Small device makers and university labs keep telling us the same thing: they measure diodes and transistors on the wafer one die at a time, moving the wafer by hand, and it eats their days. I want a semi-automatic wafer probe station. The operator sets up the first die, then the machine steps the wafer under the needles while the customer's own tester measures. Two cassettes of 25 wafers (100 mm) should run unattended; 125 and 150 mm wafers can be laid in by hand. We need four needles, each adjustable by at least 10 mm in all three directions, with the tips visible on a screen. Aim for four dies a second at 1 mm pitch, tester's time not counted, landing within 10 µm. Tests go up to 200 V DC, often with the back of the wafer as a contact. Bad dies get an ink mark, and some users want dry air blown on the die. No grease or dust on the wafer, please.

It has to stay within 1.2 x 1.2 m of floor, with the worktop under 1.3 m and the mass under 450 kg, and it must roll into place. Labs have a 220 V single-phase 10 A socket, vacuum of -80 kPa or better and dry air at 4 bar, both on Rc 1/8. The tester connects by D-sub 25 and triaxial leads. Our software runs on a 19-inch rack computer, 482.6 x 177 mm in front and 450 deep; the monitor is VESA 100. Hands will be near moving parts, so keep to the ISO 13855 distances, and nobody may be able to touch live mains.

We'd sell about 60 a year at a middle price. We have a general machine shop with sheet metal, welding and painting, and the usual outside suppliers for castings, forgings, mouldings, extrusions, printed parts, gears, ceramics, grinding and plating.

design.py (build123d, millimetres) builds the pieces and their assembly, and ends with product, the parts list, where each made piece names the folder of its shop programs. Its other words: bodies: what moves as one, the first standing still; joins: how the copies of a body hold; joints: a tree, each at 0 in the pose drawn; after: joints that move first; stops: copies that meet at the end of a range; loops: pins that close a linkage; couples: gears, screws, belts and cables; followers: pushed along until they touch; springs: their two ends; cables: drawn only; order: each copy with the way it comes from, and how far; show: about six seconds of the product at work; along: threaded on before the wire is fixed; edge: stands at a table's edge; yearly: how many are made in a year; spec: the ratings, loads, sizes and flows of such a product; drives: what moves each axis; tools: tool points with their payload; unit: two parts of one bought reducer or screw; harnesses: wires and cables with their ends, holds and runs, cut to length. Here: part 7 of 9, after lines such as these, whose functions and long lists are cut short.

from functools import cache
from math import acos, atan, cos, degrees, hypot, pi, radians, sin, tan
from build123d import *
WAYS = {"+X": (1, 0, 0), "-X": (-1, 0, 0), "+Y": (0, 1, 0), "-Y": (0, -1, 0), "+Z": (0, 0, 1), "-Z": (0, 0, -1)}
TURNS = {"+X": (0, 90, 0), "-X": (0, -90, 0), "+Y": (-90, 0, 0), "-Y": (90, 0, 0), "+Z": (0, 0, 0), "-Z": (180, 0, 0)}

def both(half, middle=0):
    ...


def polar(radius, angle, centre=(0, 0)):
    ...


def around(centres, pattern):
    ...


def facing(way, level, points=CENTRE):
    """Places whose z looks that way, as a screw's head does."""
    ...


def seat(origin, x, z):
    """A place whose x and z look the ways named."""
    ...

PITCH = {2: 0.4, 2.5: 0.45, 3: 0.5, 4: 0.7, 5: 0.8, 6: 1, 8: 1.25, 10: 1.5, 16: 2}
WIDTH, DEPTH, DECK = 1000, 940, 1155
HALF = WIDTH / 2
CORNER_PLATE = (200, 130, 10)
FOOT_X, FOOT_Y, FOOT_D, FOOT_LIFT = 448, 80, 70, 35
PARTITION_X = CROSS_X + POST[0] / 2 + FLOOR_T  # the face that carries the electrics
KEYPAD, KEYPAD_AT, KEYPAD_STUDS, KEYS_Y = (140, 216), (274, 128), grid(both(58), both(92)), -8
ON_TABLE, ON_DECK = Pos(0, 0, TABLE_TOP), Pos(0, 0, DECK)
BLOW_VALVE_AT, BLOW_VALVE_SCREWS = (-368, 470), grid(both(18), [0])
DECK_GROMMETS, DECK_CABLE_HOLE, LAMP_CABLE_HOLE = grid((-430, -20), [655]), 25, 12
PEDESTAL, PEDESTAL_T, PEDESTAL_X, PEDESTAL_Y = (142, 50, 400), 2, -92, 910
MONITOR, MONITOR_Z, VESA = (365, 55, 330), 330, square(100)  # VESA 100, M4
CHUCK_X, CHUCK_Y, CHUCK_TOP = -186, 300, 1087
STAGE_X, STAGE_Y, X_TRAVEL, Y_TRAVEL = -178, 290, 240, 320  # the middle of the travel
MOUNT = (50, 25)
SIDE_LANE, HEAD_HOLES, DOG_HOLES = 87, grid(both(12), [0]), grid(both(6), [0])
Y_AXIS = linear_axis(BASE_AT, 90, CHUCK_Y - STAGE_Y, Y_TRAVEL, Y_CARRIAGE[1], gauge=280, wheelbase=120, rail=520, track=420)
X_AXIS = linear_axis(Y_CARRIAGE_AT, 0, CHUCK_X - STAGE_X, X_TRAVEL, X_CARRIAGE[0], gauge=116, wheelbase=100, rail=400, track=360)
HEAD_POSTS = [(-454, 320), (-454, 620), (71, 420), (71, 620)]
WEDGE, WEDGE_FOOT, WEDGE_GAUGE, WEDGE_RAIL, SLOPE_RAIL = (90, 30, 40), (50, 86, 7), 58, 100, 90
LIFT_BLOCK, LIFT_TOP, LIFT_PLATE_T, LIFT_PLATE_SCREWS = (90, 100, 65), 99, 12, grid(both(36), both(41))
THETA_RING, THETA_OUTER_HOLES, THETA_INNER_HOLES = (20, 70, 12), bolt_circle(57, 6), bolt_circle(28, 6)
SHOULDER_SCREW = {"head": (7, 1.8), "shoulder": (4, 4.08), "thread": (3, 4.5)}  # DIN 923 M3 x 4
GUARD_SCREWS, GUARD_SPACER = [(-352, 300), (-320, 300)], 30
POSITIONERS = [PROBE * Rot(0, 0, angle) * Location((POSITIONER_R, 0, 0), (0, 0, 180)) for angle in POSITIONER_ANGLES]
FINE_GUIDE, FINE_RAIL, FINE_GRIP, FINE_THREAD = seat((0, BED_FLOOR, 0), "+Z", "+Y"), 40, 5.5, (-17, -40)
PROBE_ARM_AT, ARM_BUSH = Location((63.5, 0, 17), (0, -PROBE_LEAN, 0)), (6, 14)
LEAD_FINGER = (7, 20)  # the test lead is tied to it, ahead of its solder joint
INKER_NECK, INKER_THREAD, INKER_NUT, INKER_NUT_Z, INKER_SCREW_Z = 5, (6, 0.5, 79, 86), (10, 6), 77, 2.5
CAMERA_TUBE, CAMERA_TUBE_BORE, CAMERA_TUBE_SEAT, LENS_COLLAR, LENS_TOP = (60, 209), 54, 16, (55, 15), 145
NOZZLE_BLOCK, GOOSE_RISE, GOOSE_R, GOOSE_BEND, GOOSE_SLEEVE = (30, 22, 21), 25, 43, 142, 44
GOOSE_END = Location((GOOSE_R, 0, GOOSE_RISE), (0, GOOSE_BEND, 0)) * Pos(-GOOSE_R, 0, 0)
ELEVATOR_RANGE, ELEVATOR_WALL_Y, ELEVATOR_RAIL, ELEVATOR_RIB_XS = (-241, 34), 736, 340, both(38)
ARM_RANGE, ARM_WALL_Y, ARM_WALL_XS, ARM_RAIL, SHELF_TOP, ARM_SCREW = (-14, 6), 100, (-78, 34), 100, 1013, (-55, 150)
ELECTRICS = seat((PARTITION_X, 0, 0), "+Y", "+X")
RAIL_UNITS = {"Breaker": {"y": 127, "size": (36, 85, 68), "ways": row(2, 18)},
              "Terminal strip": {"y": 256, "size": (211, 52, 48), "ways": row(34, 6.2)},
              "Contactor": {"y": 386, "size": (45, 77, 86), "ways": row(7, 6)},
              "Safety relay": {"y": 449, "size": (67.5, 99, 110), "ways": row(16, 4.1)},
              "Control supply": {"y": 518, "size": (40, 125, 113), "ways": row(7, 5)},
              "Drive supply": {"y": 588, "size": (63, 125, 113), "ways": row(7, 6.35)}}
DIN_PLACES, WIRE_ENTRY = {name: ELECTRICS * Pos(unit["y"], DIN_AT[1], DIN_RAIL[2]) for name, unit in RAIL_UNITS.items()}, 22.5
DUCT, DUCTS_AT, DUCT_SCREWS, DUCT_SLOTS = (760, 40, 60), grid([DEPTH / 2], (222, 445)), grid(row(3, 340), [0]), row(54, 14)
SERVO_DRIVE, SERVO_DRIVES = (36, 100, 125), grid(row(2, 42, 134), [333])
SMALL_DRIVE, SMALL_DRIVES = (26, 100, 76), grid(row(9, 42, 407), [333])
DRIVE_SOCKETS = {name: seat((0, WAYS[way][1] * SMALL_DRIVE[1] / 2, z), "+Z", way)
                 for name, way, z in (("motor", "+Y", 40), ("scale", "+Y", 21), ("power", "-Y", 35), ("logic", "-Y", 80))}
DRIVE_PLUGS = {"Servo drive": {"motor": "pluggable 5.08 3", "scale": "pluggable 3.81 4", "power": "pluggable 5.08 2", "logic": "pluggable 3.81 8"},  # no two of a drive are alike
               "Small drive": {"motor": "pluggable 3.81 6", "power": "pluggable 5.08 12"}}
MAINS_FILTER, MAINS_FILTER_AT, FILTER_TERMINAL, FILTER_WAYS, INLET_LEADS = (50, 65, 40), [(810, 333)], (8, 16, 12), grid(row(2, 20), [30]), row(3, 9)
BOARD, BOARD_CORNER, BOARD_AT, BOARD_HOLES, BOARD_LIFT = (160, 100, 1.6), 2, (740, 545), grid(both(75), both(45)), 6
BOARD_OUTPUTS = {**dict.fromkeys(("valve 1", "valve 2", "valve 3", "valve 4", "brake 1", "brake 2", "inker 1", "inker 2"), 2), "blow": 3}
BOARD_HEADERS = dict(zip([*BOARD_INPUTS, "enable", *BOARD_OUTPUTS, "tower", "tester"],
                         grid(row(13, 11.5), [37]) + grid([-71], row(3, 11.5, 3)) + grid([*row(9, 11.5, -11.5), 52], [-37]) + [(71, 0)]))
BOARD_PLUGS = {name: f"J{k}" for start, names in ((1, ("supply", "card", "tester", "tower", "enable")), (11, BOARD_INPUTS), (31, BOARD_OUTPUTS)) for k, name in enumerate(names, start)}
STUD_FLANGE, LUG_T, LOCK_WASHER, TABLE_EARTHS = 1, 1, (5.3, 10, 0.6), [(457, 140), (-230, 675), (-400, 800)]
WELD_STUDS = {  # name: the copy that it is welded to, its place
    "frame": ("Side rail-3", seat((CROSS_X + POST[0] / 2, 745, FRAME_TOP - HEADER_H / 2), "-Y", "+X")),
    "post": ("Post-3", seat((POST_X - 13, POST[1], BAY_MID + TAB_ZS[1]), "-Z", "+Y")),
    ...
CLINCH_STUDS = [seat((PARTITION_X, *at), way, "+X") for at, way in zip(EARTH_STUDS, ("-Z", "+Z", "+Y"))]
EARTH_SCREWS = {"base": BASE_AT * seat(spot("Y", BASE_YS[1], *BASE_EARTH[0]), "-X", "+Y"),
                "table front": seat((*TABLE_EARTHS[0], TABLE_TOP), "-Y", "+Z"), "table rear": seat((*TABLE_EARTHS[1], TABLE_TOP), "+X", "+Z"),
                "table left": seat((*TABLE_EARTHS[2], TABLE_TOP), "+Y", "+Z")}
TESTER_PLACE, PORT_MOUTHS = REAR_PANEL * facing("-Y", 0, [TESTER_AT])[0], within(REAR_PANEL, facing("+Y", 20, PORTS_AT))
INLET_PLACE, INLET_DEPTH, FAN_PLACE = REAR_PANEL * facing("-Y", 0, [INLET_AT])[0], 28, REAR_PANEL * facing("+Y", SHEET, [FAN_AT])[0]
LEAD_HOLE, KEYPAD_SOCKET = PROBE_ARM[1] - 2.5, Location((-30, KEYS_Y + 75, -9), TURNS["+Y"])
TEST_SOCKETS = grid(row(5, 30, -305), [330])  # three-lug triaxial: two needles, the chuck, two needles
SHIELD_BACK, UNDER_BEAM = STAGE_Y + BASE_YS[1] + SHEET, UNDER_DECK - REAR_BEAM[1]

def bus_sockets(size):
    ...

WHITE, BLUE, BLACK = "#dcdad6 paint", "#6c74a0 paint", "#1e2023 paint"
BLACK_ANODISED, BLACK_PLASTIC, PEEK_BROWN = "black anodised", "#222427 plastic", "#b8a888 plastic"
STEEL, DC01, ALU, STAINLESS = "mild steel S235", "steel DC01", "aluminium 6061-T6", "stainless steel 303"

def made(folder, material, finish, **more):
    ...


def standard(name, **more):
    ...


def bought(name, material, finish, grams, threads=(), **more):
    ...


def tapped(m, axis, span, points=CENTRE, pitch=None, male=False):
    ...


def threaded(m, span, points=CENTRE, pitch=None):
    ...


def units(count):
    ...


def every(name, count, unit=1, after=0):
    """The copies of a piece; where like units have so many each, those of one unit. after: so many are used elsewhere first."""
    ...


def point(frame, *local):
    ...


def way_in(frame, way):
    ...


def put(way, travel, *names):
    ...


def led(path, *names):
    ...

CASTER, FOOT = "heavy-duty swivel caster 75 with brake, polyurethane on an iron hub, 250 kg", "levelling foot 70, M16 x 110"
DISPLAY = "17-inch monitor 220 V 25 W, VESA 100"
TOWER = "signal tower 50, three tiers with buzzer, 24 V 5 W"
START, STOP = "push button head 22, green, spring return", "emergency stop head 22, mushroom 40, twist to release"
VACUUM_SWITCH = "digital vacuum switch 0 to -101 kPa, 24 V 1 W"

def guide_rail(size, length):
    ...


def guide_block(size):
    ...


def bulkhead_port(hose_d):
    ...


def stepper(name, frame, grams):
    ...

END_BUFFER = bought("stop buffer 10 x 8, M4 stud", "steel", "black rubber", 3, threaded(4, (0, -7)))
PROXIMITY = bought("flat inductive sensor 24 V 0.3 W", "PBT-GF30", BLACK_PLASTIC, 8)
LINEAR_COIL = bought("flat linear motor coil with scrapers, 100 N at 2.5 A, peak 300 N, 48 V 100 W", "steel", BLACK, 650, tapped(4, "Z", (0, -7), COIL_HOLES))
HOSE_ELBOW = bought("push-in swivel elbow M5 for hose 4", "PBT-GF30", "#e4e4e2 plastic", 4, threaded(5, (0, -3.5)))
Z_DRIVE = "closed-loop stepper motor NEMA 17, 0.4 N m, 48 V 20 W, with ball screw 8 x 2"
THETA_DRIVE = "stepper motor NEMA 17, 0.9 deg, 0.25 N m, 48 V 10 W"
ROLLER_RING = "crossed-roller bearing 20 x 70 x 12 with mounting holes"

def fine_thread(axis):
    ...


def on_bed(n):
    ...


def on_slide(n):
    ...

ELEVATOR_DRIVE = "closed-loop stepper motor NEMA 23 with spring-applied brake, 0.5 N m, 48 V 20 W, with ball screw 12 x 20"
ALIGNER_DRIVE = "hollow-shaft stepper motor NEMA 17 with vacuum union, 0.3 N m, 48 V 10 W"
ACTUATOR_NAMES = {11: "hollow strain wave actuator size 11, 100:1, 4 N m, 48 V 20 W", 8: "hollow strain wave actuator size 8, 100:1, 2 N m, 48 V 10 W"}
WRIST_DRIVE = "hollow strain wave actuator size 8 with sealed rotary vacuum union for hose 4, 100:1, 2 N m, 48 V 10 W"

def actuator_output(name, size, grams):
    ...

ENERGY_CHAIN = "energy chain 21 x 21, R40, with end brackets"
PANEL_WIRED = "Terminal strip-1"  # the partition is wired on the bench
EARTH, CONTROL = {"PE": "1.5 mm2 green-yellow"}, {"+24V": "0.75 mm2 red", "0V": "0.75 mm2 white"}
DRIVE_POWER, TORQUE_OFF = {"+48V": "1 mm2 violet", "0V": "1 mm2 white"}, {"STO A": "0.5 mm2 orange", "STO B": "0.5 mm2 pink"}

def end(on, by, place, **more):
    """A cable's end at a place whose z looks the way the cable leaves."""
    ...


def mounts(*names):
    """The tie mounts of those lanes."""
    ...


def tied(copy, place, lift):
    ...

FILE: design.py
def drive_plug(kind, places, k, socket):
    return end(f"{kind}-{k}", DRIVE_PLUGS[kind][socket], ELECTRICS * Pos(*places[k - 1], 0) * DRIVE_SOCKETS[socket], keyed="coding pins", fitted_in_place=True)


def drive_ends(kind, places, socket="motor", **motors):
    return {f"{motor}_drive": drive_plug(kind, places, k, socket) for motor, k in motors.items()}


def duct_runs(hold, places, socket="motor", **motors):
    """From the tie in the duct, along it and down through a slot to each drive: its number and the run's length."""
    x, z = PARTITION_X + DRIVE_SOCKETS[socket].position.Z, DUCTS_AT[1][1] + 11
    return [{"via": [hold, length, [x, 690, z], [x, places[k - 1][0], z], f"{motor}_drive"], "in": "Cable duct-2"}
            for motor, (k, length) in motors.items()]


def motor_cables(kind, cores, amps, *motors):
    return [{"kind": kind, "from": motor, "to": f"{motor}_drive",
             "cores": [[f"{motor} {net}", str(pin), str(pin), colour, 0.1 if net in ENCODER_PAIR else amps]
                       for pin, (net, colour) in enumerate(cores.items(), 1)]} for motor in motors]


TWO_PHASES, THREE_PHASES = {"A+": "black", "A-": "green", "B+": "red", "B-": "blue"}, {"U": "brown", "V": "black", "W": "grey"}
SERIAL_SCALE = {"5V": "brown", "0V": "white", "D+": "green", "D-": "yellow"}
ENCODER_PAIR = {"E+": "white", "E-": "pink"}  # supply and position on one twisted pair in the motor's cable


def cable(kind, d, start, finish, amps):
    return {"kind": kind, "d": d, "from": start, "to": finish, "amps": amps}


def probe_ends(*numbers):
    """Each needle's lead is soldered in its arm and plugged into its socket at the rear."""
    return {name: value for k, socket in ((1, 5), (2, 4), (3, 2), (4, 1)) if k in numbers for name, value in (
        (f"needle{k}", end(f"Probe arm-{k}", "solder", POSITIONERS[k - 1] * PROBE_ARM_AT * Location((0, -2, LEAD_HOLE), TURNS["-Y"]))),
        (f"test{k}", end(f"Test socket-{socket}", "BNC", ON_TABLE * facing("-Y", DEPTH - 19, TEST_SOCKETS)[socket - 1], keyed="numbered sleeves")))}


def probe_ties(*numbers):
    return {f"finger{k}": tied(f"Positioner z slide-{k}", POSITIONERS[k - 1] * PROBE_ARM_AT * seat((0, 3 - LEAD_FINGER[1], 0), "-Y", "+Z"), LEAD_HOLE) for k in numbers}


def probe_lead(k, length):
    """From the solder joint to the tie on the slide's finger, and in a bow over the positioner."""
    return [f"needle{k}", LEAD_FINGER[1] - 6, f"finger{k}", length, *[point(POSITIONERS[k - 1], *p) for p in ((58, -30, 38), (46, -28, 64), (14, -16, 80))]]


def round_chuck(*heights):
    """The hoses go round the chuck's rear left, so that theta only widens or narrows their bow."""
    return [[*polar(radius, angle, (CHUCK_X, CHUCK_Y)), z] for (radius, angle), z in zip(((115, 165), (135, 142), (105, 122)), heights)]


def down_grommet(k):
    x, y = DECK_GROMMETS[k - 1]
    return [[x, y - 10, DECK + 24], [x, y, DECK]]


def down_pedestal(x, y):
    return [[PEDESTAL_X + x, PEDESTAL_Y + y, z] for z in (DECK, UNDER_BEAM - 10)]


def stud(name):
    return f"Earth weld stud-{list(WELD_STUDS).index(name) + 1}"


def lug_seat(name):
    """What a ring terminal is on, and its place: a screw, a weld stud, or the partition's stud of that number."""
    if name in EARTH_SCREWS:
        return f"Earth screw-{list(EARTH_SCREWS).index(name) + 1}", EARTH_SCREWS[name]
    return (stud(name), WELD_STUDS[name][1] * Pos(0, 0, STUD_FLANGE)) if name in WELD_STUDS else (f"Earth stud-{name}", CLINCH_STUDS[name - 1])


def weld_studs(*names):
    return [put(way_in(WELD_STUDS[name][1], "+Z"), 15, stud(name)) for name in names]


def lug_closers(name):
    """An earth point's lock washer, and its nut or screw."""
    k = [*units(len(CLINCH_STUDS)), *WELD_STUDS, *EARTH_SCREWS].index(name) + 1
    return f"Earth lock washer-{k}", lug_seat(name)[0] if name in EARTH_SCREWS else f"Earth nut-{k}"


def close_lugs(*names):
    return [led([[15 * v for v in way_in(lug_seat(name)[1], "+Z")]] + [[0, 0, -35]] * (name == "frame"), copy) for name in names for copy in lug_closers(name)]


def ring_end(on, place, m=5):
    return {"on": on, "by": f"ring M{m}", "at": point(place, 0, 0, 0), "out": way_in(place, "+X"), "row": way_in(place, "+Z")}


def lug_on(name):
    return ring_end(*lug_seat(name))


def terminals(name, side, first_way, last_way):
    """Ferrules in neighbouring ways of a unit on the rail, at its top or bottom."""
    unit, sign = RAIL_UNITS[name], {"top": 1, "bottom": -1}[side]
    ways = unit["ways"]
    at = ((ways[first_way - 1] + ways[last_way - 1]) / 2, sign * unit["size"][1] / 2, WIRE_ENTRY)
    return end(f"{name}-1", "ferrule", DIN_PLACES[name] * seat(at, "+X", "+Y" if sign > 0 else "-Y"), pitch=round(ways[1] - ways[0], 2))


def filter_terminals(way):
    (left, z), (right, _) = FILTER_WAYS
    at = (0, WAYS[way][1] * (MAINS_FILTER[1] / 2 + FILTER_TERMINAL[2]), z)
    return end("Mains filter-1", "ferrule", ELECTRICS * Pos(*MAINS_FILTER_AT[0], 0) * seat(at, "+X", way), pitch=right - left)


def inlet_leads(xs):
    return end("Mains inlet-1", "lead", INLET_PLACE * seat((sum(xs) / len(xs), 0, -INLET_DEPTH), "+X", "-Z"), pitch=INLET_LEADS[1] - INLET_LEADS[0])


def tester_pins(x):
    return end("Tester socket-1", "solder", TESTER_PLACE * Location((x, 0, -8), TURNS["-Z"]), pitch=2.77)


def through_duct(k, start, finish):
    """From one point through the nearest slot of a duct, along it, and out through the slot nearest to the other."""
    middle, z = DUCTS_AT[k - 1]
    legs = []
    for x, y, level in (start, finish):
        slot = middle + min(DUCT_SLOTS, key=lambda s: abs(middle + s - y))
        legs.append([[x, slot, z + (DUCT[1] / 2 + 3) * (1 if level > z else -1)], [x, slot, z]])
    return legs[0] + legs[1][::-1] if legs[0][1][1] != legs[1][1][1] else [legs[0][0], legs[1][0]]


def link(name, start, finish, cores, amps, length, points=None, after=PANEL_WIRED, dressed=True, ducted=True, **words):
    """Single wires from one unit to another, pin to pin; without points they go through the upper duct."""
    way = {"via": ["a", length, *(points or through_duct(2, start["at"], finish["at"])), "b"], "dressed": dressed, **({"in": "Cable duct-2"} if dressed and ducted else {})}
    return {"name": name, "after": after, "ends": {"a": start, "b": finish}, "runs": [way | words],
            "wires": [[net, f"a.{pin}", f"b.{pin}", wire, 0 if net == "PE" else amps] for pin, (net, wire) in enumerate(cores.items(), 1)]}


def loop_over(name, start, finish, cores, amps, length):
    """Wires between the top terminals of neighbours on the rail."""
    top = max(start["at"][2], finish["at"][2]) + 35
    return link(name, start, finish, cores, amps, length, [[*side["at"][:2], top] for side in (start, finish)], ducted=False)


def down_to_drive(start, y, finish):
    """From the rail through the upper duct, down between the drives at y, and through the lower duct to a drive."""
    between = [start["at"][0], y, SMALL_DRIVES[0][1]]
    return through_duct(2, start["at"], between) + through_duct(1, between, finish["at"])


def servo_feed(k, first_way, y, length):
    start, finish = terminals("Terminal strip", "bottom", first_way, first_way + 1), drive_plug("Servo drive", SERVO_DRIVES, k, "power")
    return link(f"Servo feed {k}", start, finish, DRIVE_POWER, 2.3, length, down_to_drive(start, y, finish), ducted=False, cover="ties")


def drive_bus(feeds, loop, servos):
    """The switched 48 V, the unswitched 24 V and both lines of safe torque off go in at pins 1 to 6 of each small drive, and on from 7 to 12;
    all but the 48 V go on to the servo drives. feeds: each source's length, and the y at which it passes between the drives."""
    drives = {f"drive{k}": drive_plug("Small drive", SMALL_DRIVES, k, "power") for k in units(9)[::-1]}
    ends = {"supply": terminals("Drive supply", "bottom", 6, 7), "logic": terminals("Control supply", "bottom", 4, 5), "relay": terminals("Safety relay", "bottom", 8, 9),
            **drives, **drive_ends("Servo drive", SERVO_DRIVES, "logic", y=1, x=2)}
    steps, x = list(zip(drives, list(drives)[1:])), PARTITION_X + DRIVE_SOCKETS["logic"].position.Z

    def pairs(cores, amps, source, pin, servo_pin=None):
        links = [(source, 1, "drive9", pin), *[(a, pin + 6, b, pin) for a, b in steps]]
        links += [("drive1", pin + 6, "x_drive", servo_pin), ("x_drive", servo_pin + 4, "y_drive", servo_pin)] if servo_pin else []
        return [[net, f"{a}.{out + k}", f"{b}.{into + k}", wire, amps] for a, out, b, into in links for k, (net, wire) in enumerate(cores.items())]
    return {"name": "48 V bus", "after": PANEL_WIRED, "ends": ends,
            "runs": [*[{"via": [name, free, *down_to_drive(ends[name], y, ends["drive9"]), "drive9"], "dressed": True} for name, (free, y) in feeds.items()],
                     *[{"via": [a, loop, *through_duct(1, ends[a]["at"], ends[b]["at"]), b], "in": "Cable duct-1", "dressed": True} for a, b in steps],
                     ["drive1", servos[0], [x - 20, 232, 250], [x, 185, 246], "x_drive"], ["x_drive", servos[1], [x, 134, 248], "y_drive"]],
            "wires": pairs(DRIVE_POWER, 3.3, "supply", 1) + pairs(CONTROL, 1, "logic", 3, 1) + pairs(TORQUE_OFF, 0.15, "relay", 5, 3)}


def strap(name, start, finish, length, after, *points):
    return link(f"{name} earth", start, finish, {"PE": "2.5 mm2 green-yellow flex"}, 0, length, list(points), after, dressed=False)


def cored(kind, start, finish, amps, cores):
    return {"kind": kind, "from": start, "to": finish,
            "cores": [[net, str(pin), str(pin), colour, 0 if net == "PE" else amps] for pin, (net, colour) in enumerate(cores.items(), 1)]}


def two_contacts(name):
    return dict(zip((f"{name} {channel} {side}" for channel in "AB" for side in ("out", "in")), ("brown", "white", "blue", "black")))


def board_ends(*names):
    return {f"{name} plug": {"board": "Interface board-1", "ref": BOARD_PLUGS[name], "keyed": "numbered sleeves", "fitted_in_place": True} for name in names}


def board_runs(hold, lengths, *points):
    """From a hold past points to plugs of the board, each in a bow from the front."""
    def bow(name):
        y, z = around([BOARD_AT], [BOARD_HEADERS[name]])[0]
        return [PARTITION_X + 62, y, z]

    return [[hold, length, *points, bow(name), f"{name} plug"] for name, length in lengths.items()]


def sensor_cables(kind, *names, **words):
    return [cored(kind, name, f"{name} plug", 0.04, {"+24VF": "brown", "0V": "blue", name: "black"}) | words for name in names]


def coil_cables(*names):
    return [cored("2x0.14 black cable", name, f"{name} plug", round(BOARD_OUTPUTS[name] / 24, 2), {name: "brown", "0V": "blue"}) for name in names]


def hose(start, finish, size="4x2.5", colour="clear"):
    return {"kind": f"{colour} PU hose {size}", "d": int(size[0]), "from": start, "to": finish}


def flow(medium, bar, inlet, outlet, bore):
    return {"of": medium, "bar": bar, "in": point(inlet, 0, 0, 0), "out": point(outlet, 0, 0, 0), "bore": bore}


def bus_plug(k, socket):
    """The drives are counted from the front; the bus comes in above and goes on from below."""
    name, size, at = (f"Servo drive-{k}", SERVO_DRIVE, SERVO_DRIVES[k - 1]) if k < 3 else (f"Small drive-{k - 2}", SMALL_DRIVE, SMALL_DRIVES[k - 3])
    return end(name, "RJ45", ELECTRICS * Pos(*at, 0) * bus_sockets(size)[socket == "in"])


def patch_cable(k, length):
    ends = {"a": bus_plug(k + 1, "out"), "b": bus_plug(k, "in")}
    (xa, ya, za), (xb, yb, zb) = (side["at"] for side in ends.values())
    return {"name": f"Patch cable {k}", "after": PANEL_WIRED, "ends": ends, "runs": [["a", length, [max(xa, xb) + 65, (ya + yb) / 2, (za + zb) / 2], "b"]],
            "cables": [cable("green Cat6 patch cable", 4, "a", "b", 0.02)]}


# Supplies and loads
# 220 V 10 A from the inlet with its switch and fuse, through filter and breaker (1.5 mm2): 24 V supply 120 W; by cords of 1 mm2 computer 250 W, monitor 25 W, light adapter 12 W.
#   No terminal at 220 V can be touched: the inlet is potted, and the filter and all units on the rail are IP20.
# 220 V behind the contactor: the 48 V supply, 480 W. Its 0 V is earthed at the terminal strip, and nothing that moves has more than 48 V from it.
# 48 V 10 A: two servo amplifiers, each behind a 4 A fuse, for the X and Y coils, 100 W each (3 x 0.25 screened, bent to 7.8 diameters in the chains);
#   nine small drives (0.14 and 0.25 mm2): Z 20 W, theta 10 W, elevators 20 W each, arm lift 20 W, shoulder 20 W, elbow, wrist and pre-aligner 10 W each.
# 24 V 5 A: safety relay 2 W with emergency stop, start button, door switch and light curtain 4 W; contactor 3 W; fan 4 W. Through the interface board (0.14 mm2): two brakes,
#   four vacuum valves and two inkers 2 W each, blow valve 3 W, tower 5 W; inputs for nine inductive sensors, two mapping sensors, edge sensor and three vacuum sensors.
#   The logic of all eleven drives, 2 W each, stays on this supply in a stop, so that scales, encoders and the bus keep their count.
#   The safety relay's five contacts: the contactor's coil; lines A and B of safe torque off on all eleven drives, which act without the contactor and on stored charge too;
#   the brakes' 24 V, so that a stop sets them and the board tells the computer; the tester's interlock, on two pins of its socket, which takes the test voltage off.
# 12 V 1 A from the adapter: the microscope's light 3 W, which the computer dims, and puts out while a die is measured.
# 5 V from the computer: camera, keypad and mouse by USB; the read heads by their amplifiers.
# Terminal strip, like ways bridged: 1 to 15 L, N, PE; 16 to 20 L and N behind the contactor, PE; 21 to 26 +48 V and 0 V, with 4 A fuses in 21 and 23;
#   27 to 34 +24 V and 0 V, with 2 A fuses in 29, 31 and 33.
# Signals: the computer's I/O card to the interface board by a 37-core cable; its drive bus from drive to drive by patch cables.
# Test leads, 200 V DC and 0.5 A at most: the screens of chuck and needles are on the tester's guard and cut back at their ends; outside the cabinet
#   the guard lies within the earthed shell of a triaxial socket.
# Vacuum: port, filter, manifold; a valve each for the chuck's two zones, the hand and the pre-aligner, and a sensor behind all but the outer zone's.
# Air: port, blow valve, nozzle.
# Earth: inlet to the partition's first stud; from there to the terminals and the frame; straps from the frame to door, front shell, both rear panels and base;
#   toothed washers bite through the paint of the decks, the pedestal and its back, and serrated nuts through that round the test sockets.

product = {
    "name": "Semi-automatic wafer probe station",
    "yearly": 60,
    "pieces": {
        # Frame
        "Post": made("post", STEEL, WHITE),
        "Sill": made("sill", STEEL, WHITE),
        "Header": made("header", STEEL, WHITE),
        "Side sill": made("side_sill", STEEL, WHITE),
        "Side rail": made("side_rail", STEEL, WHITE),
        "Corner plate": made("corner_plate", STEEL, WHITE, threads=tapped(16, "Z", both(CORNER_PLATE[2] / 2), [(HALF - FOOT_X, FOOT_Y)])),
        "Panel tab": made("panel_tab", STEEL, WHITE),
        "Door jamb": made("door_jamb", DC01, WHITE),
        "Door stop": made("door_stop", STEEL, WHITE),
        "Table plate": made("table_plate", STEEL, WHITE),
        "Upper post": made("upper_post", STEEL, WHITE),
        "Top rail": made("top_rail", STEEL, WHITE),
        "Rear beam": made("rear_beam", STEEL, WHITE),
        "Deck rail": made("deck_rail", STEEL, WHITE),
        "Deck bearer": made("deck_bearer", STEEL, WHITE),
        "Bearer arm": made("bearer_arm", STEEL, WHITE),
        "Bearer post": made("bearer_post", STEEL, WHITE),
        "Floor": made("floor", DC01, WHITE),
        "Floor screw": standard("ISO7380 M4x8"),
        "Caster plate": bought(CASTER, "steel", "zinc steel", 300),
        "Caster fork": bought(CASTER, "steel", "zinc steel", 450),
        "Caster hub": bought(CASTER, "cast iron", "#9a9c98 paint", 380),
        "Caster tyre": bought(CASTER, "rubber PU", "#b02a24 plastic", 60),
        "Caster screw": standard("ISO4762 M6x12"),
        "Levelling foot": bought(FOOT, "steel", "zinc steel", 420, threaded(16, (34, 145))),
        "Foot pad": bought(FOOT, "rubber PU", "#b8602c plastic", 30),
        "Foot nut": standard("ISO4035 M16"),
        # Covers
        "Lower side panel": made("lower_side_panel", DC01, WHITE),
        "Lower rear panel": made("lower_rear_panel", DC01, WHITE),
        "Bay baffle": made("bay_baffle", DC01, WHITE),
        "Upper side panel": made("upper_side_panel", DC01, WHITE),
        "Upper rear panel": made("upper_rear_panel", DC01, WHITE),
        "Front shell": made("front_shell", DC01, WHITE),
        "Shell cheek": made("shell_cheek", DC01, WHITE),
        "Shell screw": standard("ISO7380 M4x8"),
        "Notch lip": made("notch_lip", DC01, WHITE),
        "Notch sill": made("notch_sill", DC01, WHITE),
        "Switch pocket": made("switch_pocket", STEEL, WHITE),
        "Probe deck": made("probe_deck", DC01, BLUE),
        "Loader deck": made("loader_deck", DC01, BLUE),
        "Opening collar": made("opening_collar", DC01, BLUE),
        "Deck grommet": bought("open grommet 20 x 25 x 1.5", "rubber", "black rubber", 3),
        "Beam grommet": bought("open grommet 7 x 12 x 3", "rubber", "black rubber", 1),
        "Foot grommet": bought("open grommet 29 x 34 x 10.5", "rubber", "black rubber", 6),
        "Cord grommet": bought("open grommet 29 x 34 x 3", "rubber", "black rubber", 4),
        "Pedestal grommet": bought("oblong grommet 54 x 32 x 2", "rubber", "black rubber", 3),
        "Door pan": made("door_pan", DC01, WHITE),
        "Left door facing": made("left_door_facing", DC01, WHITE),
        "Right door facing": made("right_door_facing", DC01, WHITE),
        "Door pivot": bought("shoulder screw 6 x 3.3, M5", "stainless steel", "stainless steel", 4, threaded(5, (0, -7))),
        "Door washer": standard("NYLON M6"),
        # Monitor, lamp, computer and controls
        "Pedestal": made("pedestal", DC01, WHITE),
        "Pedestal foot": made("pedestal_foot", STEEL, WHITE),
        "Pedestal back": made("pedestal_back", DC01, WHITE),
        "Pedestal bolt": standard("ISO4762 M5x14"),
        "Pedestal screw": standard("ISO7380 M4x8"),
        "Monitor": bought(DISPLAY, "ABS", BLACK_PLASTIC, 2400, tapped(4, "Y", (0, -10), VESA)),
        "Monitor screen": bought(DISPLAY, "PC", "#303236 plastic", 500),
        "Monitor screw": standard("ISO7380 M4x10"),
        "Lamp pole": bought(TOWER, "aluminium", "aluminium", 45),
        "Lamp body": bought(TOWER, "ABS", "#e4e4e2 plastic", 130),
        "Green lens": bought(TOWER, "PC", "#1f9a55 plastic", 45),
        "Amber lens": bought(TOWER, "PC", "#eb9a34 plastic", 45),
        "Red lens": bought(TOWER, "PC", "#d8344c plastic", 45),
        "Lamp coupling": bought(TOWER, "ABS", "#e4e4e2 plastic", 8),
        "Lamp cap": bought(TOWER, "ABS", "#e4e4e2 plastic", 12),
        "Lamp screw": standard("ISO7380 M4x12"),
        "Computer": bought("4U rack computer 220 V 250 W with motion card", "steel", "#9c9a88 paint", 13500),
        "Light adapter": bought("LED adapter 220 V to 12 V 12 W with slide dimmer, switched and dimmed by USB", "ABS", BLACK_PLASTIC, 110),
        "Keypad": bought("metal keypad, 16 keys, USB 5 V", "stainless steel", "stainless steel", 650, threaded(3, (0, -8), KEYPAD_STUDS)),
        "Keypad nut": standard("ISO4032 M3"),

        "Mouse mat": bought("mouse mat 205 x 300", "rubber", "#34353a rubber", 90),
        "Mouse": bought("optical mouse, USB 5 V", "ABS", BLACK_PLASTIC, 90),
        "Start bezel": bought(START, "zinc", "chrome", 25, threaded(22, (0, -20), pitch=1)),
        "Start button": bought(START, "PC", "#126c40 plastic", 5),
        "Stop plate": bought("emergency stop backing plate 60 x 22", "PC", "#e0c020 plastic", 3),
        "Stop bezel": bought(STOP, "zinc", "chrome", 30, threaded(22, (0, -20), pitch=1)),
        "Stop mushroom": bought(STOP, "PC", "#c42a38 plastic", 15),
        "Contact block": bought("contact block 1 NO, 24 V 3 A, with collar nut M22", "PA6", BLACK_PLASTIC, 25, tapped(22, "Z", (0, -20), pitch=1)),
        "Stop contact block": bought("contact block 2 NC, positive opening to IEC 60947-5-1, 24 V 3 A, with collar nut M22", "PA6", BLACK_PLASTIC, 30,
            tapped(22, "Z", (0, -20), pitch=1)),
        "Pressure switch": bought(VACUUM_SWITCH, "PBT-GF30", "#d8d8d2 plastic", 40),
        "Pressure display": bought(VACUUM_SWITCH, "PC", BLACK_PLASTIC, 2),
        "Switch clip": bought("panel clip for a 30 mm pressure switch", "acetal (POM)", BLACK_PLASTIC, 5),
        "Beam sensor": bought("slim safety light curtain head 250, type 4, beams at 10, two outputs, 24 V 2 W", "PC", BLACK_PLASTIC, 95),
        "Beam stud": standard("STUD M3x10"),
        "Beam nut": standard("ISO4032 M3"),
        # Base and Y axis
        "Rubber mount": bought("rubber mount 50 x 25, M8 stud and nut, 60 kg", "steel", "black rubber", 130,
            threaded(8, (0, -10)) + tapped(8, "Z", (MOUNT[1], MOUNT[1] - 10))),
        "Base": made("base", "cast iron GJL-300", BLACK, threads=tapped(10, "Z", (0, -16), around([(-STAGE_X, -STAGE_Y)], HEAD_POSTS))),
        "Base bolt": standard("ISO4762 M8x80"),
        "Y rail": guide_rail(15, Y_AXIS["rail"]),
        "Y rail screw": standard("ISO4762 M4x16"),
        "Y magnet track": bought("magnet track 56 x 420 with stainless cover, for a flat linear motor", "steel", "nickel", 1250),
        "Y track screw": standard("ISO4762 M4x12"),
        "Y scale": bought("self-adhesive steel scale 8 x 350, 20 um", "stainless steel", "gold", 7),
        "Axis stop": made("axis_stop", ALU, BLACK_ANODISED),
        "Axis stop screw": standard("ISO4762 M5x50"),
        "Axis buffer": END_BUFFER,
        "Limit sensor": PROXIMITY,
        "Limit sensor screw": standard("ISO4762 M3x12"),
        "Y block": guide_block(15),
        "Y coil": LINEAR_COIL,
        "Read head": bought("optical read head 1 um with scale wipers, 5 V 0.5 W", "aluminium", BLACK_ANODISED, 20, tapped(3, "Z", (0, -7), HEAD_HOLES)),
        "Limit dog": made("limit_dog", STEEL, "blackened steel"),
        "Y carriage": made("y_carriage", ALU, BLACK_ANODISED),
        "Y block screw": standard("ISO4762 M4x25"),
        "Y coil screw": standard("ISO4762 M4x20"),
        "Y head screw": standard("ISO4762 M3x20"),
        "Way cover plate": made("way_cover_plate", DC01, BLACK),
        "Way cover bellows": bought("way cover bellows 360 x 70, seven folds of 30, closed 23, open 360, with hook-and-loop ends", "rubber PU", "black rubber", 240),
        "Y chain bracket": made("y_chain_bracket", DC01, BLACK),
        "X chain bracket": made("x_chain_bracket", DC01, BLACK),
        "Chain bracket screw": standard("ISO7380 M4x10"),
        "Chain shelf": made("chain_shelf", DC01, BLACK),
        # X axis
        "X rail": guide_rail(15, X_AXIS["rail"]),
        "X rail screw": standard("ISO4762 M4x16"),
        "X magnet track": bought("magnet track 56 x 360 with stainless cover, for a flat linear motor", "steel", "nickel", 1070),
        "X track screw": standard("ISO4762 M4x12"),
        "X scale": bought("self-adhesive steel scale 8 x 270, 20 um", "stainless steel", "gold", 5),
        "X block": guide_block(15),
        "X coil": LINEAR_COIL,
        "X carriage": made("x_carriage", ALU, BLACK_ANODISED),
        "X carriage screw": standard("ISO4762 M4x16"),
        "X head screw": standard("ISO4762 M3x16"),
        # Z axis
        "Wedge rail": guide_rail(12, WEDGE_RAIL),
        "Wedge rail screw": standard("ISO4762 M3x10"),
        "Z home sensor": PROXIMITY,
        "Sensor shim": made("sensor_shim", DC01, "blackened steel"),
        "Wedge block": guide_block(12),
        "Wedge": made("wedge", "alloy steel 42CrMo4", "blackened steel"),
        "Wedge screw": standard("ISO4762 M3x10"),
        "Slope rail": guide_rail(12, SLOPE_RAIL),
        "Slope rail screw": standard("ISO4762 M3x8"),
        "Z motor wall": made("z_motor_wall", ALU, BLACK_ANODISED),
        "Z wall screw": standard("ISO4762 M4x20"),
        "Wedge stop": made("wedge_stop", ALU, BLACK_ANODISED),
        "Wedge stop screw": standard("ISO4762 M5x35"),
        "Wedge buffer": bought("stop buffer 10 x 10, polyurethane 95 Shore A, M4 stud", "steel", "black rubber", 3, threaded(4, (0, -7))),
        "Z motor": stepper(Z_DRIVE, 17, 400),
        "Z ball screw": bought(Z_DRIVE, "steel", "steel", 60),
        "Z ball nut": bought(Z_DRIVE, "steel", "steel", 40),
        "Z motor screw": standard("ISO4762 M3x14"),
        "Z nut screw": standard("ISO4762 M3x10"),
        "Slope block": guide_block(12),
        "Slope block screw": standard("ISO4762 M3x8"),
        "Lift block": made("lift_block", ALU, BLACK_ANODISED),
        "Lift rail": guide_rail(12, LIFT_BLOCK[2]),
        "Lift rail screw": standard("ISO4762 M3x10"),
        "Lift guide block": guide_block(12),
        "Z side plate": made("z_side_plate", ALU, BLACK_ANODISED),
        "Side plate dowel": standard("ISO2338 5x16"),
        "Lift guide screw": standard("ISO4762 M3x12"),
        "Pin bridge": made("pin_bridge", "steel C45", "blackened steel"),
        "Bridge screw": standard("ISO4762 M3x12"),
        "Pin post": standard("ISO2338 5x45"),
        # Theta and chuck
        "Lift plate": made("lift_plate", ALU, BLACK_ANODISED),
        "Lift plate screw": standard("ISO4762 M4x16"),
        "Theta outer ring": bought(ROLLER_RING, "steel", "steel", 190),
        "Theta inner ring": bought(ROLLER_RING, "steel", "steel", 100, tapped(3, "Z", (THETA_RING[2], 0), THETA_INNER_HOLES)),
        "Theta ring screw": standard("ISO4762 M3x16"),
        "Theta motor": stepper(THETA_DRIVE, 17, 230),
        "Theta shaft": bought(THETA_DRIVE, "steel", "steel", 9),
        "Theta motor screw": standard("ISO4762 M3x12"),
        "Theta pinion": made("theta_pinion", STAINLESS, "stainless steel"),
        "Theta pinion screw": standard("ISO4026 M3x5"),
        "Theta home sensor": PROXIMITY,
        "Theta sensor screw": standard("ISO4762 M3x8"),
        "Theta sensor bracket": made("theta_sensor_bracket", DC01, BLACK),
        "Fixing screw": standard("ISO7380 M3x8"),
        "Theta mark screw": standard("ISO7380 M4x6"),
        "Theta wheel": made("theta_wheel", "aluminium 7075-T6", BLACK_ANODISED),
        "Theta wheel screw": standard("ISO4762 M3x12"),
        "Theta sprung wheel": made("theta_sprung_wheel", "brass C360", "brass"),
        "Theta spring": made("theta_spring", "stainless steel 304", "stainless steel"),
        "Sprung wheel screw": bought("shoulder screw DIN 923 M3, shoulder 4 x 4", "stainless steel", "stainless steel", 1, threaded(3, (0, -SHOULDER_SCREW["thread"][1]))),
        "Pin spider": made("pin_spider", "PEEK", PEEK_BROWN),
        "Lift pin": standard("ISO2338 3x40"),
        "Stage cover": made("stage_cover", "aluminium 5052-H32", BLACK_ANODISED),
        "Stage cover screw": standard("ISO7380 M4x10", finish="blackened steel"),
        "Chuck carrier": made("chuck_carrier", ALU, BLACK_ANODISED),
        "Carrier screw": standard("ISO4026 M4x6"),
        "Levelling screw": standard("ISO4026 M3x8"),
        "Chuck insulator": made("chuck_insulator", "ceramic Al2O3", "white ceramic"),
        "Chuck": made("chuck", "brass C360", "gold"),
        "Chuck screw": bought("PEEK socket screw M4x16", "PEEK", PEEK_BROWN, 0.4, threaded(4, (0, -16))),
        "Chuck elbow": HOSE_ELBOW,
        "Chuck terminal": bought("ceramic terminal block, two ways, 10 A", "ceramic steatite", "white ceramic", 8),
        "Chuck terminal screw": standard("ISO4762 M3x12"),
        "Chuck lead screw": standard("ISO4762 M3x6", finish="stainless steel"),
        # Head plate and platen
        "Head post": made("head_post", "steel C45", "blackened steel", threads=threaded(10, (-3, -15))),
        "Head plate": made("head_plate", STEEL, "blackened steel"),
        "Head bolt": standard("ISO4762 M8x20"),
        "Light shield": made("light_shield", "aluminium 5052-H32", BLACK),
        "Shield screw": standard("ISO7380 M4x8"),
        "Platen spacer": made("platen_spacer", "steel C45", "blackened steel"),
        "Platen": made("platen", "steel C45", "nickel"),
        "Platen screw": standard("ISO4762 M5x30"),
        "Guard spacer": bought("hexagon spacer M4 x 30", "steel", "zinc steel", 10, threaded(4, (0, -8)) + tapped(4, "Z", (GUARD_SPACER, GUARD_SPACER - 10))),
        "Front guard": made("front_guard", DC01, BLACK),
        "Guard screw": standard("ISO4762 M4x8"),
        # Positioners and inkers
        "Positioner base": made("positioner_base", ALU, BLACK_ANODISED),
        "Positioner magnet": bought("ferrite pot magnet 40 x 8 in a steel cup, 125 N", "steel", "zinc steel", 53),
        "Positioner x slide": made("positioner_x_slide", ALU, BLACK_ANODISED, threads=fine_thread("x")),
        "Positioner y slide": made("positioner_y_slide", ALU, BLACK_ANODISED, threads=fine_thread("y")),
        "Positioner z slide": made("positioner_z_slide", ALU, BLACK_ANODISED, threads=fine_thread("z")),
        "Fine rail": guide_rail(9, FINE_RAIL),
        "Fine guide screw": standard("ISO4762 M3x8"),
        "Fine block": guide_block(9),
        "Fine stop pin": standard("ISO2338 3x12"),
        "Fine screw": made("fine_screw", STAINLESS, "blackened steel", threads=threaded(3, FINE_THREAD)),
        "Fine screw clip": standard("DIN6799 1.9"),
        "Fine spring": made("fine_spring", "stainless steel 304", "stainless steel"),
        "Probe arm": made("probe_arm", "brass C360", "gold"),
        "Probe arm bush": made("probe_arm_bush", "PEEK", PEEK_BROWN),
        "Probe arm screw": bought("PEEK set screw M3x5", "PEEK", PEEK_BROWN, 0.04, threaded(3, (0, -5))),
        "Needle": standard("bent tungsten cantilever probe needle 0.5 x 24, tip 20 um", material="tungsten", finish="steel"),
        "Needle screw": standard("ISO4026 M2x3"),
        "Inker holder": made("inker_holder", ALU, BLACK_ANODISED),
        "Inker": bought("solenoid inker with cartridge, filament stroke 0.5, neck M6 x 0.5, 24 V 2 W", "PP", "#e4e4e2 plastic", 14,
            threaded(INKER_THREAD[0], INKER_THREAD[2:], pitch=INKER_THREAD[1])),
        "Inker nut": bought("knurled ring nut M6 x 0.5, 10 x 6", "brass", "nickel", 2.5, tapped(INKER_THREAD[0], "Z", (0, INKER_NUT[1]), pitch=INKER_THREAD[1])),
        "Inker screw": standard("ISO4026 M3x4"),
        "Thumb screw": bought("knurled thumb screw DIN 464 M4x16", "stainless steel", "stainless steel", 9, threaded(4, (0, -16))),
        # Microscope
        "Column": made("column", ALU, BLACK_ANODISED),
        "Column bolt": standard("ISO4762 M8x25"),
        "Focus block": made("focus_block", ALU, "anodised aluminium"),
        "Focus gib": made("focus_gib", "acetal (POM)", BLACK_PLASTIC),
        "Gib screw": standard("ISO4026 M3x10"),
        "Focus bolt": standard("ISO4762 M5x30"),
        "Focus shaft": made("focus_shaft", STAINLESS, "stainless steel"),
        "Focus pinion": made("focus_pinion", STAINLESS, "stainless steel"),
        "Focus pinion screw": standard("ISO4026 M3x3"),
        "Focus washer": bought("wide nylon washer 6.4 x 18 x 1.6", "PA6", "#e4e4e2 plastic", 0.4),
        "Friction washer": standard("ISO7089 M6"),
        "Focus spring": made("focus_spring", "spring steel", "blackened steel"),
        "Focus knob": made("focus_knob", ALU, BLACK_ANODISED),
        "Knob screw": standard("ISO4026 M4x10"),
        "Focus slide": made("focus_slide", "brass C360", "blackened steel"),
        "Focus rack": made("focus_rack", "brass C360", "brass"),
        "Rack screw": standard("ISO4762 M3x20"),
        "Focus stop screw": standard("ISO4762 M3x6"),
        "Scope ring": made("scope_ring", ALU, "#e8e6e6 paint"),
        "Ring bolt": standard("ISO4762 M4x25"),
        "Ring screw": standard("ISO4026 M4x10"),
        "Lens adapter": made("lens_adapter", ALU, "anodised aluminium"),
        "Zoom lens": bought("zoom lens 0.7 to 4.5x, C-mount, with coaxial LED 12 V 3 W", "aluminium", BLACK_ANODISED, 520,
            threaded(25.4, (LENS_TOP, LENS_TOP + 4), pitch=0.794)),
        "Tube grommet": bought("open grommet 16 x 20 x 3", "rubber", "black rubber", 1),
        "Camera": bought("industrial camera, C-mount, USB 5 V 3 W", "aluminium", BLACK_ANODISED, 70, tapped(25.4, "Z", (0, 6), pitch=0.794)),
        "Camera tube": made("camera_tube", ALU, BLACK_ANODISED),
        "Camera cap": made("camera_cap", ALU, BLACK_ANODISED),
        "Camera tube screw": standard("ISO4026 M3x3"),
        # Blow nozzle
        "Nozzle block": made("nozzle_block", ALU, "anodised aluminium"),
        "Nozzle elbow": HOSE_ELBOW,
        "Gooseneck": bought("gooseneck blow tube 10 x 175, M8", "stainless steel", "chrome", 70, threaded(8,
            (0, -7)) + [{"male": False, "d": 8, "pitch": PITCH[8], "from": point(GOOSE_END, 0, 0, GOOSE_SLEEVE), "to": point(GOOSE_END, 0, 0, GOOSE_SLEEVE - 10)}]),
        "Nozzle": made("nozzle", "brass C360", "brass", threads=threaded(8, (-2.5, -8))),
        "Blow valve": bought("two-way solenoid valve with throttle, 24 V 3 W", "aluminium", BLACK_ANODISED, 180, tapped(4, "Z", (0, 8), BLOW_VALVE_SCREWS)),
        # Loader frame and elevators
        "Loader plate": made("loader_plate", ALU, BLACK_ANODISED),
        "Loader bolt": standard("ISO4762 M6x20"),
        "Loader foot screw": standard("ISO4762 M5x16"),
        "Elevator wall": made("elevator_wall", ALU, BLACK_ANODISED),
        "Arm wall": made("arm_wall", ALU, BLACK_ANODISED),
        "Loader rib": made("loader_rib", ALU, BLACK_ANODISED),
        "Rib screw": standard("ISO4762 M5x20"),
        "Elevator rail": guide_rail(15, ELEVATOR_RAIL),
        "Loader rail screw": standard("ISO4762 M4x16"),
        "Arm rail": guide_rail(15, ARM_RAIL),
        "Loader block": guide_block(15),
        "Lift slide": made("lift_slide", ALU, BLACK_ANODISED),
        "Loader block screw": standard("ISO4762 M4x12"),
        "Lift slide screw": standard("ISO4762 M4x16"),
        "Loader home sensor": PROXIMITY,
        "Lower buffer": END_BUFFER,
        "Upper buffer": bought("stop buffer 10 x 25, M4 stud", "steel", "black rubber", 5, threaded(4, (0, -7))),
        "Elevator motor": stepper(ELEVATOR_DRIVE, 23, 1050),
        "Elevator ball screw": bought(ELEVATOR_DRIVE, "steel", "steel", 370),
        "Elevator ball nut": bought(ELEVATOR_DRIVE, "steel", "steel", 65),
        "Elevator motor plate": made("elevator_motor_plate", STEEL, "blackened steel"),
        "Elevator motor screw": standard("ISO4762 M4x10"),
        "Elevator nut screw": standard("ISO4762 M3x12"),
        "Elevator table": made("elevator_table", ALU, BLACK_ANODISED),
        "Small cassette pin": bought("coned locating pin 8 x 11, shank 5 x 10", "stainless steel", "stainless steel", 4),
        "Large cassette pin": bought("coned locating pin 12 x 11, shank 5 x 10", "stainless steel", "stainless steel", 8),
        "Seat pin": standard("ISO2338 5x20"),
        "Elevator cap": made("elevator_cap", ALU, BLACK_ANODISED),
        "Arm cap": made("arm_cap", ALU, BLACK_ANODISED),
        "Cap screw": standard("ISO4762 M4x16"),
        "Top bearing outer": standard("BEARING 608"),
        "Top bearing inner": standard("BEARING 608"),
        "Mapping sensor": bought("reflective laser sensor 24 V 0.8 W", "PBT-GF30", BLACK_PLASTIC, 15),
        "Mapping sensor screw": standard("ISO7380 M3x20"),
        "Grease guard": made("grease_guard", DC01, BLACK),
        "Well cover": made("well_cover", DC01, BLACK),
        "Home dog": made("home_dog", STEEL, "blackened steel"),
        "Home dog screw": standard("ISO4762 M3x16"),
        # Cassettes
        "Cassette base": made("cassette_base", ALU, "anodised aluminium"),
        "Cassette side": made("cassette_side", ALU, "anodised aluminium"),
        "Cassette top": made("cassette_top", ALU, "anodised aluminium"),
        "Cassette base screw": standard("ISO4762 M4x12"),
        "Cassette top screw": standard("ISO7380 M4x12"),
        # Arm and pre-aligner
        "Arm motor bracket": made("arm_motor_bracket", ALU, BLACK_ANODISED),
        "Arm bracket screw": standard("ISO4762 M5x25"),
        "Arm motor": stepper(Z_DRIVE, 17, 400),
        "Arm ball screw": bought(Z_DRIVE, "steel", "steel", 60),
        "Arm ball nut": bought(Z_DRIVE, "steel", "steel", 40),
        "Arm motor screw": standard("ISO4762 M3x12"),
        "Arm nut screw": standard("ISO4762 M3x12"),
        "Arm shelf": made("arm_shelf", ALU, BLACK_ANODISED),
        "Shoulder case": bought(ACTUATOR_NAMES[11], "aluminium", BLACK_ANODISED, 440),
        "Shoulder output": actuator_output(ACTUATOR_NAMES[11], 11, 180),
        "Shoulder screw": standard("ISO4762 M4x16"),
        "Upper arm": made("upper_arm", ALU, "anodised aluminium"),
        "Joint case": bought(ACTUATOR_NAMES[8], "aluminium", BLACK_ANODISED, 290),
        "Wrist case": bought(WRIST_DRIVE, "aluminium", BLACK_ANODISED, 295),
        "Joint output": actuator_output(ACTUATOR_NAMES[8], 8, 110),
        "Wrist output": actuator_output(WRIST_DRIVE, 8, 110),
        "Hand seal": standard("ORING 8x1.5"),
        "Joint case screw": standard("ISO4762 M3x16"),
        "Forearm": made("forearm", ALU, "anodised aluminium"),
        "Hand": made("hand", ALU, "anodised aluminium"),
        "Hand screw": standard("ISO4762 M3x12"),
        "Hand plug": standard("ISO4026 M3x4"),
        "Fork": made("fork", "ceramic Al2O3", "white ceramic"),
        "Fork tape": bought("polyimide tape 40 x 0.1, punched", "polyimide", "#b8782c plastic", 0.6),
        "Fork screw": standard("ISO7380 M3x8"),
        "Wafer": bought("silicon wafer 100", "crystal silicon", "chrome", 9.5, prop=True),
        "Aligner post": made("aligner_post", ALU, BLACK_ANODISED),
        "Aligner plate": made("aligner_plate", ALU, BLACK_ANODISED),
        "Aligner plate screw": standard("ISO4762 M5x16"),
        "Aligner motor": stepper(ALIGNER_DRIVE, 17, 330),
        "Aligner shaft": bought(ALIGNER_DRIVE, "steel", "steel", 20),
        "Aligner motor screw": standard("ISO4762 M3x10"),
        "Aligner chuck": made("aligner_chuck", "PEEK ESD", BLACK_PLASTIC),
        "Aligner chuck screw": standard("ISO4026 M3x5"),
        "Edge sensor": bought("through-beam line sensor 10 mm, 24 V 1.5 W", "aluminium", BLACK_ANODISED, 60),
        "Edge sensor screw": standard("ISO4762 M3x10"),
        # Electrics and vacuum set
        "Partition": made("partition", "galvanised steel DX51D", "zinc steel"),
        "Partition foot screw": standard("ISO7380 M4x10"),
        "Door catch": bought("magnet catch 20 N", "ABS", BLACK_PLASTIC, 20),
        "Catch screw": standard("ISO7380 M3x10"),
        "DIN rail": bought("top-hat rail 35 x 7.5 x 540", "steel", "zinc steel", 185),
        "Panel screw": standard("ISO7380 M4x8"),
        "Breaker": bought("two-pole circuit breaker C10, 220 V", "PA6", "#d8d8d2 plastic", 220),
        "Contactor": bought("contactor 220 V 12 A with mirror contact, coil 24 V 3 W", "PA6", "#55585c plastic", 340),
        "Safety relay": bought("safety relay for stop button, door switch and light curtain, five NO contacts, 24 V 2 W", "PA6", "#e0c020 plastic", 330),
        "Control supply": bought("rail power supply 220 V to 24 V 120 W", "aluminium", "aluminium", 600),
        "Drive supply": bought("rail power supply 220 V to 48 V 480 W", "aluminium", "aluminium", 1200),
        "Terminal strip": bought("rail terminals 4 mm2, 34 ways, with bridges, two 4 A and three 2 A fuse ways", "PA6", "#9a9c98 plastic", 340),
        "Cable duct": bought("slotted cable duct 40 x 60 x 760", "PVC", "#9a9c98 plastic", 200),
        "Duct lid": bought("cable duct lid 40 x 760", "PVC", "#9a9c98 plastic", 65),
        "Servo drive": bought("servo amplifier 48 V 200 W, with its own logic input, two-channel safe torque off and dynamic brake", "PC", BLACK_PLASTIC, 800),
        "Small drive": bought("stepper and servo amplifier 48 V 3 A, with its own logic input and two-channel safe torque off", "aluminium", BLACK, 230),
        "Mains filter": bought("mains filter 220 V 10 A with finger-safe screw terminals, IP20", "steel", "zinc steel", 250),
        "Earth stud": standard("STUD M5x15"),
        "Earth weld stud": bought("weld stud ISO 13918 PT M5 x 12", STEEL, "steel", 2, threaded(5, (STUD_FLANGE, 12))),
        "Earth lock washer": bought("toothed lock washer DIN 6798 A 5.3", "steel", "zinc steel", 0.2),
        "Cover lock washer": bought("toothed lock washer DIN 6798 A 4.3", "steel", "zinc steel", 0.1),
        "Earth screw": standard("ISO4762 M5x10", finish="zinc steel"),
        "Earth nut": standard("ISO4032 M5"),
        "Door switch": bought("coded magnetic safety switch, two contacts, 24 V 0.2 A", "PBT-GF30", "#c42a38 plastic", 25),
        "Door switch screw": standard("ISO7380 M4x20"),
        "Door switch key": bought("coded magnet 36 x 13 x 13", "PBT-GF30", "#c42a38 plastic", 12),
        "Key stud": standard("STUD M3x18"),
        "Key nut": standard("ISO4032 M3"),
        "Table grommet": bought("oblong grommet 70 x 50 x 6", "rubber", "black rubber", 6),
        "Front grommet": bought("oblong grommet 60 x 22 x 6", "rubber", "black rubber", 4),
        "Partition grommet": bought("oblong grommet 70 x 40 x 2", "rubber", "black rubber", 4),
        "Board standoff": standard("STANDOFF M3x8"),
        "Interface board": made("interface_board", "FR4", "green plastic"),
        "Board screw": standard("ISO7380 M3x6"),
        "Manifold": made("manifold", ALU, "anodised aluminium"),
        "Manifold screw": standard("ISO4762 M4x30"),
        "Vacuum valve": bought("three-way solenoid valve for vacuum, 24 V 2 W", "PBT-GF30", BLACK_PLASTIC, 40),
        "Grip sensor": bought("vacuum sensor M5 with switching output, 24 V 0.3 W", "brass", "nickel", 12, threaded(5, (0, -3.5))),
        "Valve screw": standard("ISO4762 M3x20"),
        "Manifold elbow": HOSE_ELBOW,
        "Vacuum filter": bought("in-line vacuum filter 10 um, G 1/8 to hose 6", "PC", "clear", 18, threaded(9.73, (0, -7), pitch=0.907)),
        "Fan": bought("fan 120 x 25, 24 V 4 W", "PBT-GF30", BLACK_PLASTIC, 160),
        "Fan guard": bought("wire finger guard 120", "steel", "nickel", 35),
        "Fan screw": standard("ISO7380 M4x35"),
        "Fan nut": standard("ISO4032 M4"),
        "Mains inlet": bought("C14 inlet with two-pole switch and fuse, potted back with leads, 220 V 10 A", "PA6", BLACK_PLASTIC, 35),
        "Tester socket": bought("D-sub 25 panel socket", "steel", "zinc steel", 12),
        "Socket screw": standard("ISO7380 M3x6"),
        "Vacuum port": bulkhead_port(6),
        "Air port": bulkhead_port(4),
        "Bulkhead nut": bought("bulkhead nut M14 x 1", "brass", "nickel", 4, tapped(14, "Z", (0, 4), pitch=1)),
        # Sockets and tie mounts
        "Tie mount": bought("self-adhesive cable tie mount 20 x 20", "PA6", BLACK_PLASTIC, 1),
        "Chain anchor": bought(ENERGY_CHAIN, "PA6", BLACK_PLASTIC, 2),
        "Y energy chain": bought(ENERGY_CHAIN, "PA6", BLACK_PLASTIC, 85),
        "Y chain upper run": bought(ENERGY_CHAIN, "PA6", BLACK_PLASTIC, 50),
        "X energy chain": bought(ENERGY_CHAIN, "PA6", BLACK_PLASTIC, 75),
        "X chain upper run": bought(ENERGY_CHAIN, "PA6", BLACK_PLASTIC, 40),
        "Anchor screw": standard("ISO7380 M3x6"),
        "Cable riser": made("cable_riser", "galvanised steel DX51D", "zinc steel"),
        "Upper cable riser": made("upper_cable_riser", "galvanised steel DX51D", "zinc steel"),
        "Riser screw": standard("ISO7380 M4x8"),
        "Riser bolt": standard("ISO7380 M4x16"),
        "Riser nut": standard("ISO4032 M4"),
        "Cable hanger": made("cable_hanger", "aluminium 5052-H32", "anodised aluminium"),
        "Hanger screw": standard("ISO7380 M3x6"),
        "Test socket": bought("triaxial bulkhead adapter 500 V, earthed shell outside, guarded BNC inside, 1/2-28", "brass", "nickel", 16, threaded(12.7, (0, -8), pitch=0.907)),
        "Test socket nut": bought("serrated panel nut 1/2-28", "brass", "nickel", 2, tapped(12.7, "Z", (0, 2.5), pitch=0.907)),
    },
    "bodies": {
        "frame": [],
        **{f"caster {k}": [f"Caster fork-{k}"] for k in units(4)},
        **{f"wheel {k}": [f"Caster hub-{k}", f"Caster tyre-{k}"] for k in units(4)},
        "door": ["Door pan-1", "Left door facing-1", "Right door facing-1", "Door switch key-1", *every("Key stud", 2), *every("Key nut", 2), stud("door"), *lug_closers("door")],
        "start button": ["Start button-1"],
        "stop button": ["Stop mushroom-1"],
        "y carriage": [*every("Axis stop", 2, 2), *every("Axis stop screw", 4, 2), *every("Axis buffer", 2, 2), *every("Limit sensor", 2, 2),
            *every("Limit sensor screw", 2, 2), *every("Y block", 4), "Y coil-1", "Read head-1", "Limit dog-1", "Y carriage-1", *every("Y block screw", 16),
                *every("Y coil screw", 4), *every("Y head screw", 4), "Y chain bracket-1", *every("Chain bracket screw", 2, 1), "Chain shelf-1",
                *every("Chain bracket screw", 3, after=4), *every("X rail", 2), *every("X rail screw", 14), "X magnet track-1", *every("X track screw", 12), "X scale-1",
                *mounts("y coil", "y rear"), "Chain anchor-2", "Chain anchor-3", "Y chain upper run-1", "X energy chain-1",
                *every("Anchor screw", 2, 2), *every("Anchor screw", 2, 3), "Way cover bellows-1"],
        "x carriage": ["Read head-2", "Limit dog-2", "X chain bracket-1", *every("Chain bracket screw", 2, 2), *every("X block", 4), "X coil-1", "X carriage-1",
            *every("X carriage screw", 16), *every("X carriage screw", 4, after=16), *every("X head screw", 4), *every("Wedge rail", 2), *every("Wedge rail screw", 8), "Z home sensor-1",
                "Sensor shim-1", "Limit sensor screw-5", "Z motor wall-1", *every("Z wall screw", 2), "Z motor-1", *every("Z motor screw", 4), *every("Lift guide block", 4),
                *every("Z side plate", 2), *every("Side plate dowel", 2), *every("Z wall screw", 4, after=2), *every("Lift guide screw", 16), "Pin bridge-1",
                *every("Bridge screw", 2), "Pin post-1", "Wedge stop-1", *every("Wedge stop screw", 2), *every("Wedge buffer", 2),
                "Stage cover-1", *every("Stage cover screw", 4), *mounts("z unit", "cover", "z motor"), "Chain anchor-4", "X chain upper run-1", *every("Anchor screw", 2, 4)],
        "wedge": [*every("Wedge block", 2), "Wedge-1", *every("Wedge screw", 8), "Slope rail-1", *every("Slope rail screw", 4), "Z ball nut-1", *every("Z nut screw", 4)],
        "z screw": ["Z ball screw-1"],
        "lift": ["Slope block-1", *every("Slope block screw", 4), "Lift block-1", *every("Lift rail", 4), *every("Lift rail screw", 12), "Lift plate-1",
            *every("Lift plate screw", 4), "Theta outer ring-1", *every("Theta ring screw", 6), "Theta motor-1", *every("Theta motor screw", 4), "Theta home sensor-1",
                "Theta sensor screw-1", "Theta sensor bracket-1", *every("Fixing screw", 2)],
        "chuck": ["Theta inner ring-1", "Theta wheel-1", *every("Theta wheel screw", 6), "Chuck carrier-1", *every("Carrier screw", 3), *every("Levelling screw", 3), "Chuck insulator-1", "Chuck-1",
            *every("Chuck screw", 3), *every("Chuck elbow", 2), "Chuck terminal-1", "Chuck terminal screw-1", "Chuck lead screw-1",
            "Theta sprung wheel-1", *every("Theta spring", 3), *every("Sprung wheel screw", 3), "Theta mark screw-1"],
        "theta pinion": ["Theta shaft-1", "Theta pinion-1", "Theta pinion screw-1"],
        "lift pins": ["Pin spider-1", *every("Lift pin", 3)],
        **{f"probe {k} x": [f"Positioner x slide-{k}", *on_slide(3 * k - 2), *on_bed(3 * k - 1)] for k in units(4)},
        **{f"probe {k} y": [f"Positioner y slide-{k}", *on_slide(3 * k - 1), *on_bed(3 * k)] for k in units(4)},
        **{f"probe {k} z": [f"Positioner z slide-{k}", *on_slide(3 * k), f"Probe arm-{k}", f"Probe arm bush-{k}", f"Probe arm screw-{k}", f"Needle-{k}", f"Needle screw-{k}"]
           for k in units(4)},
        "focus knob": ["Focus shaft-1", "Focus pinion-1", "Focus pinion screw-1", "Focus spring-1", *every("Focus knob", 2), *every("Knob screw", 2)],
        "microscope": ["Focus slide-1", "Focus rack-1", *every("Rack screw", 2), *every("Focus stop screw", 2), "Scope ring-1", *every("Ring bolt", 2),
            *every("Ring screw", 3), "Lens adapter-1", "Ring screw-4", "Zoom lens-1", "Camera-1", "Camera tube-1", "Camera cap-1", "Camera tube screw-1",
                *every("Tube grommet", 2), *mounts("left scope", "right scope")],
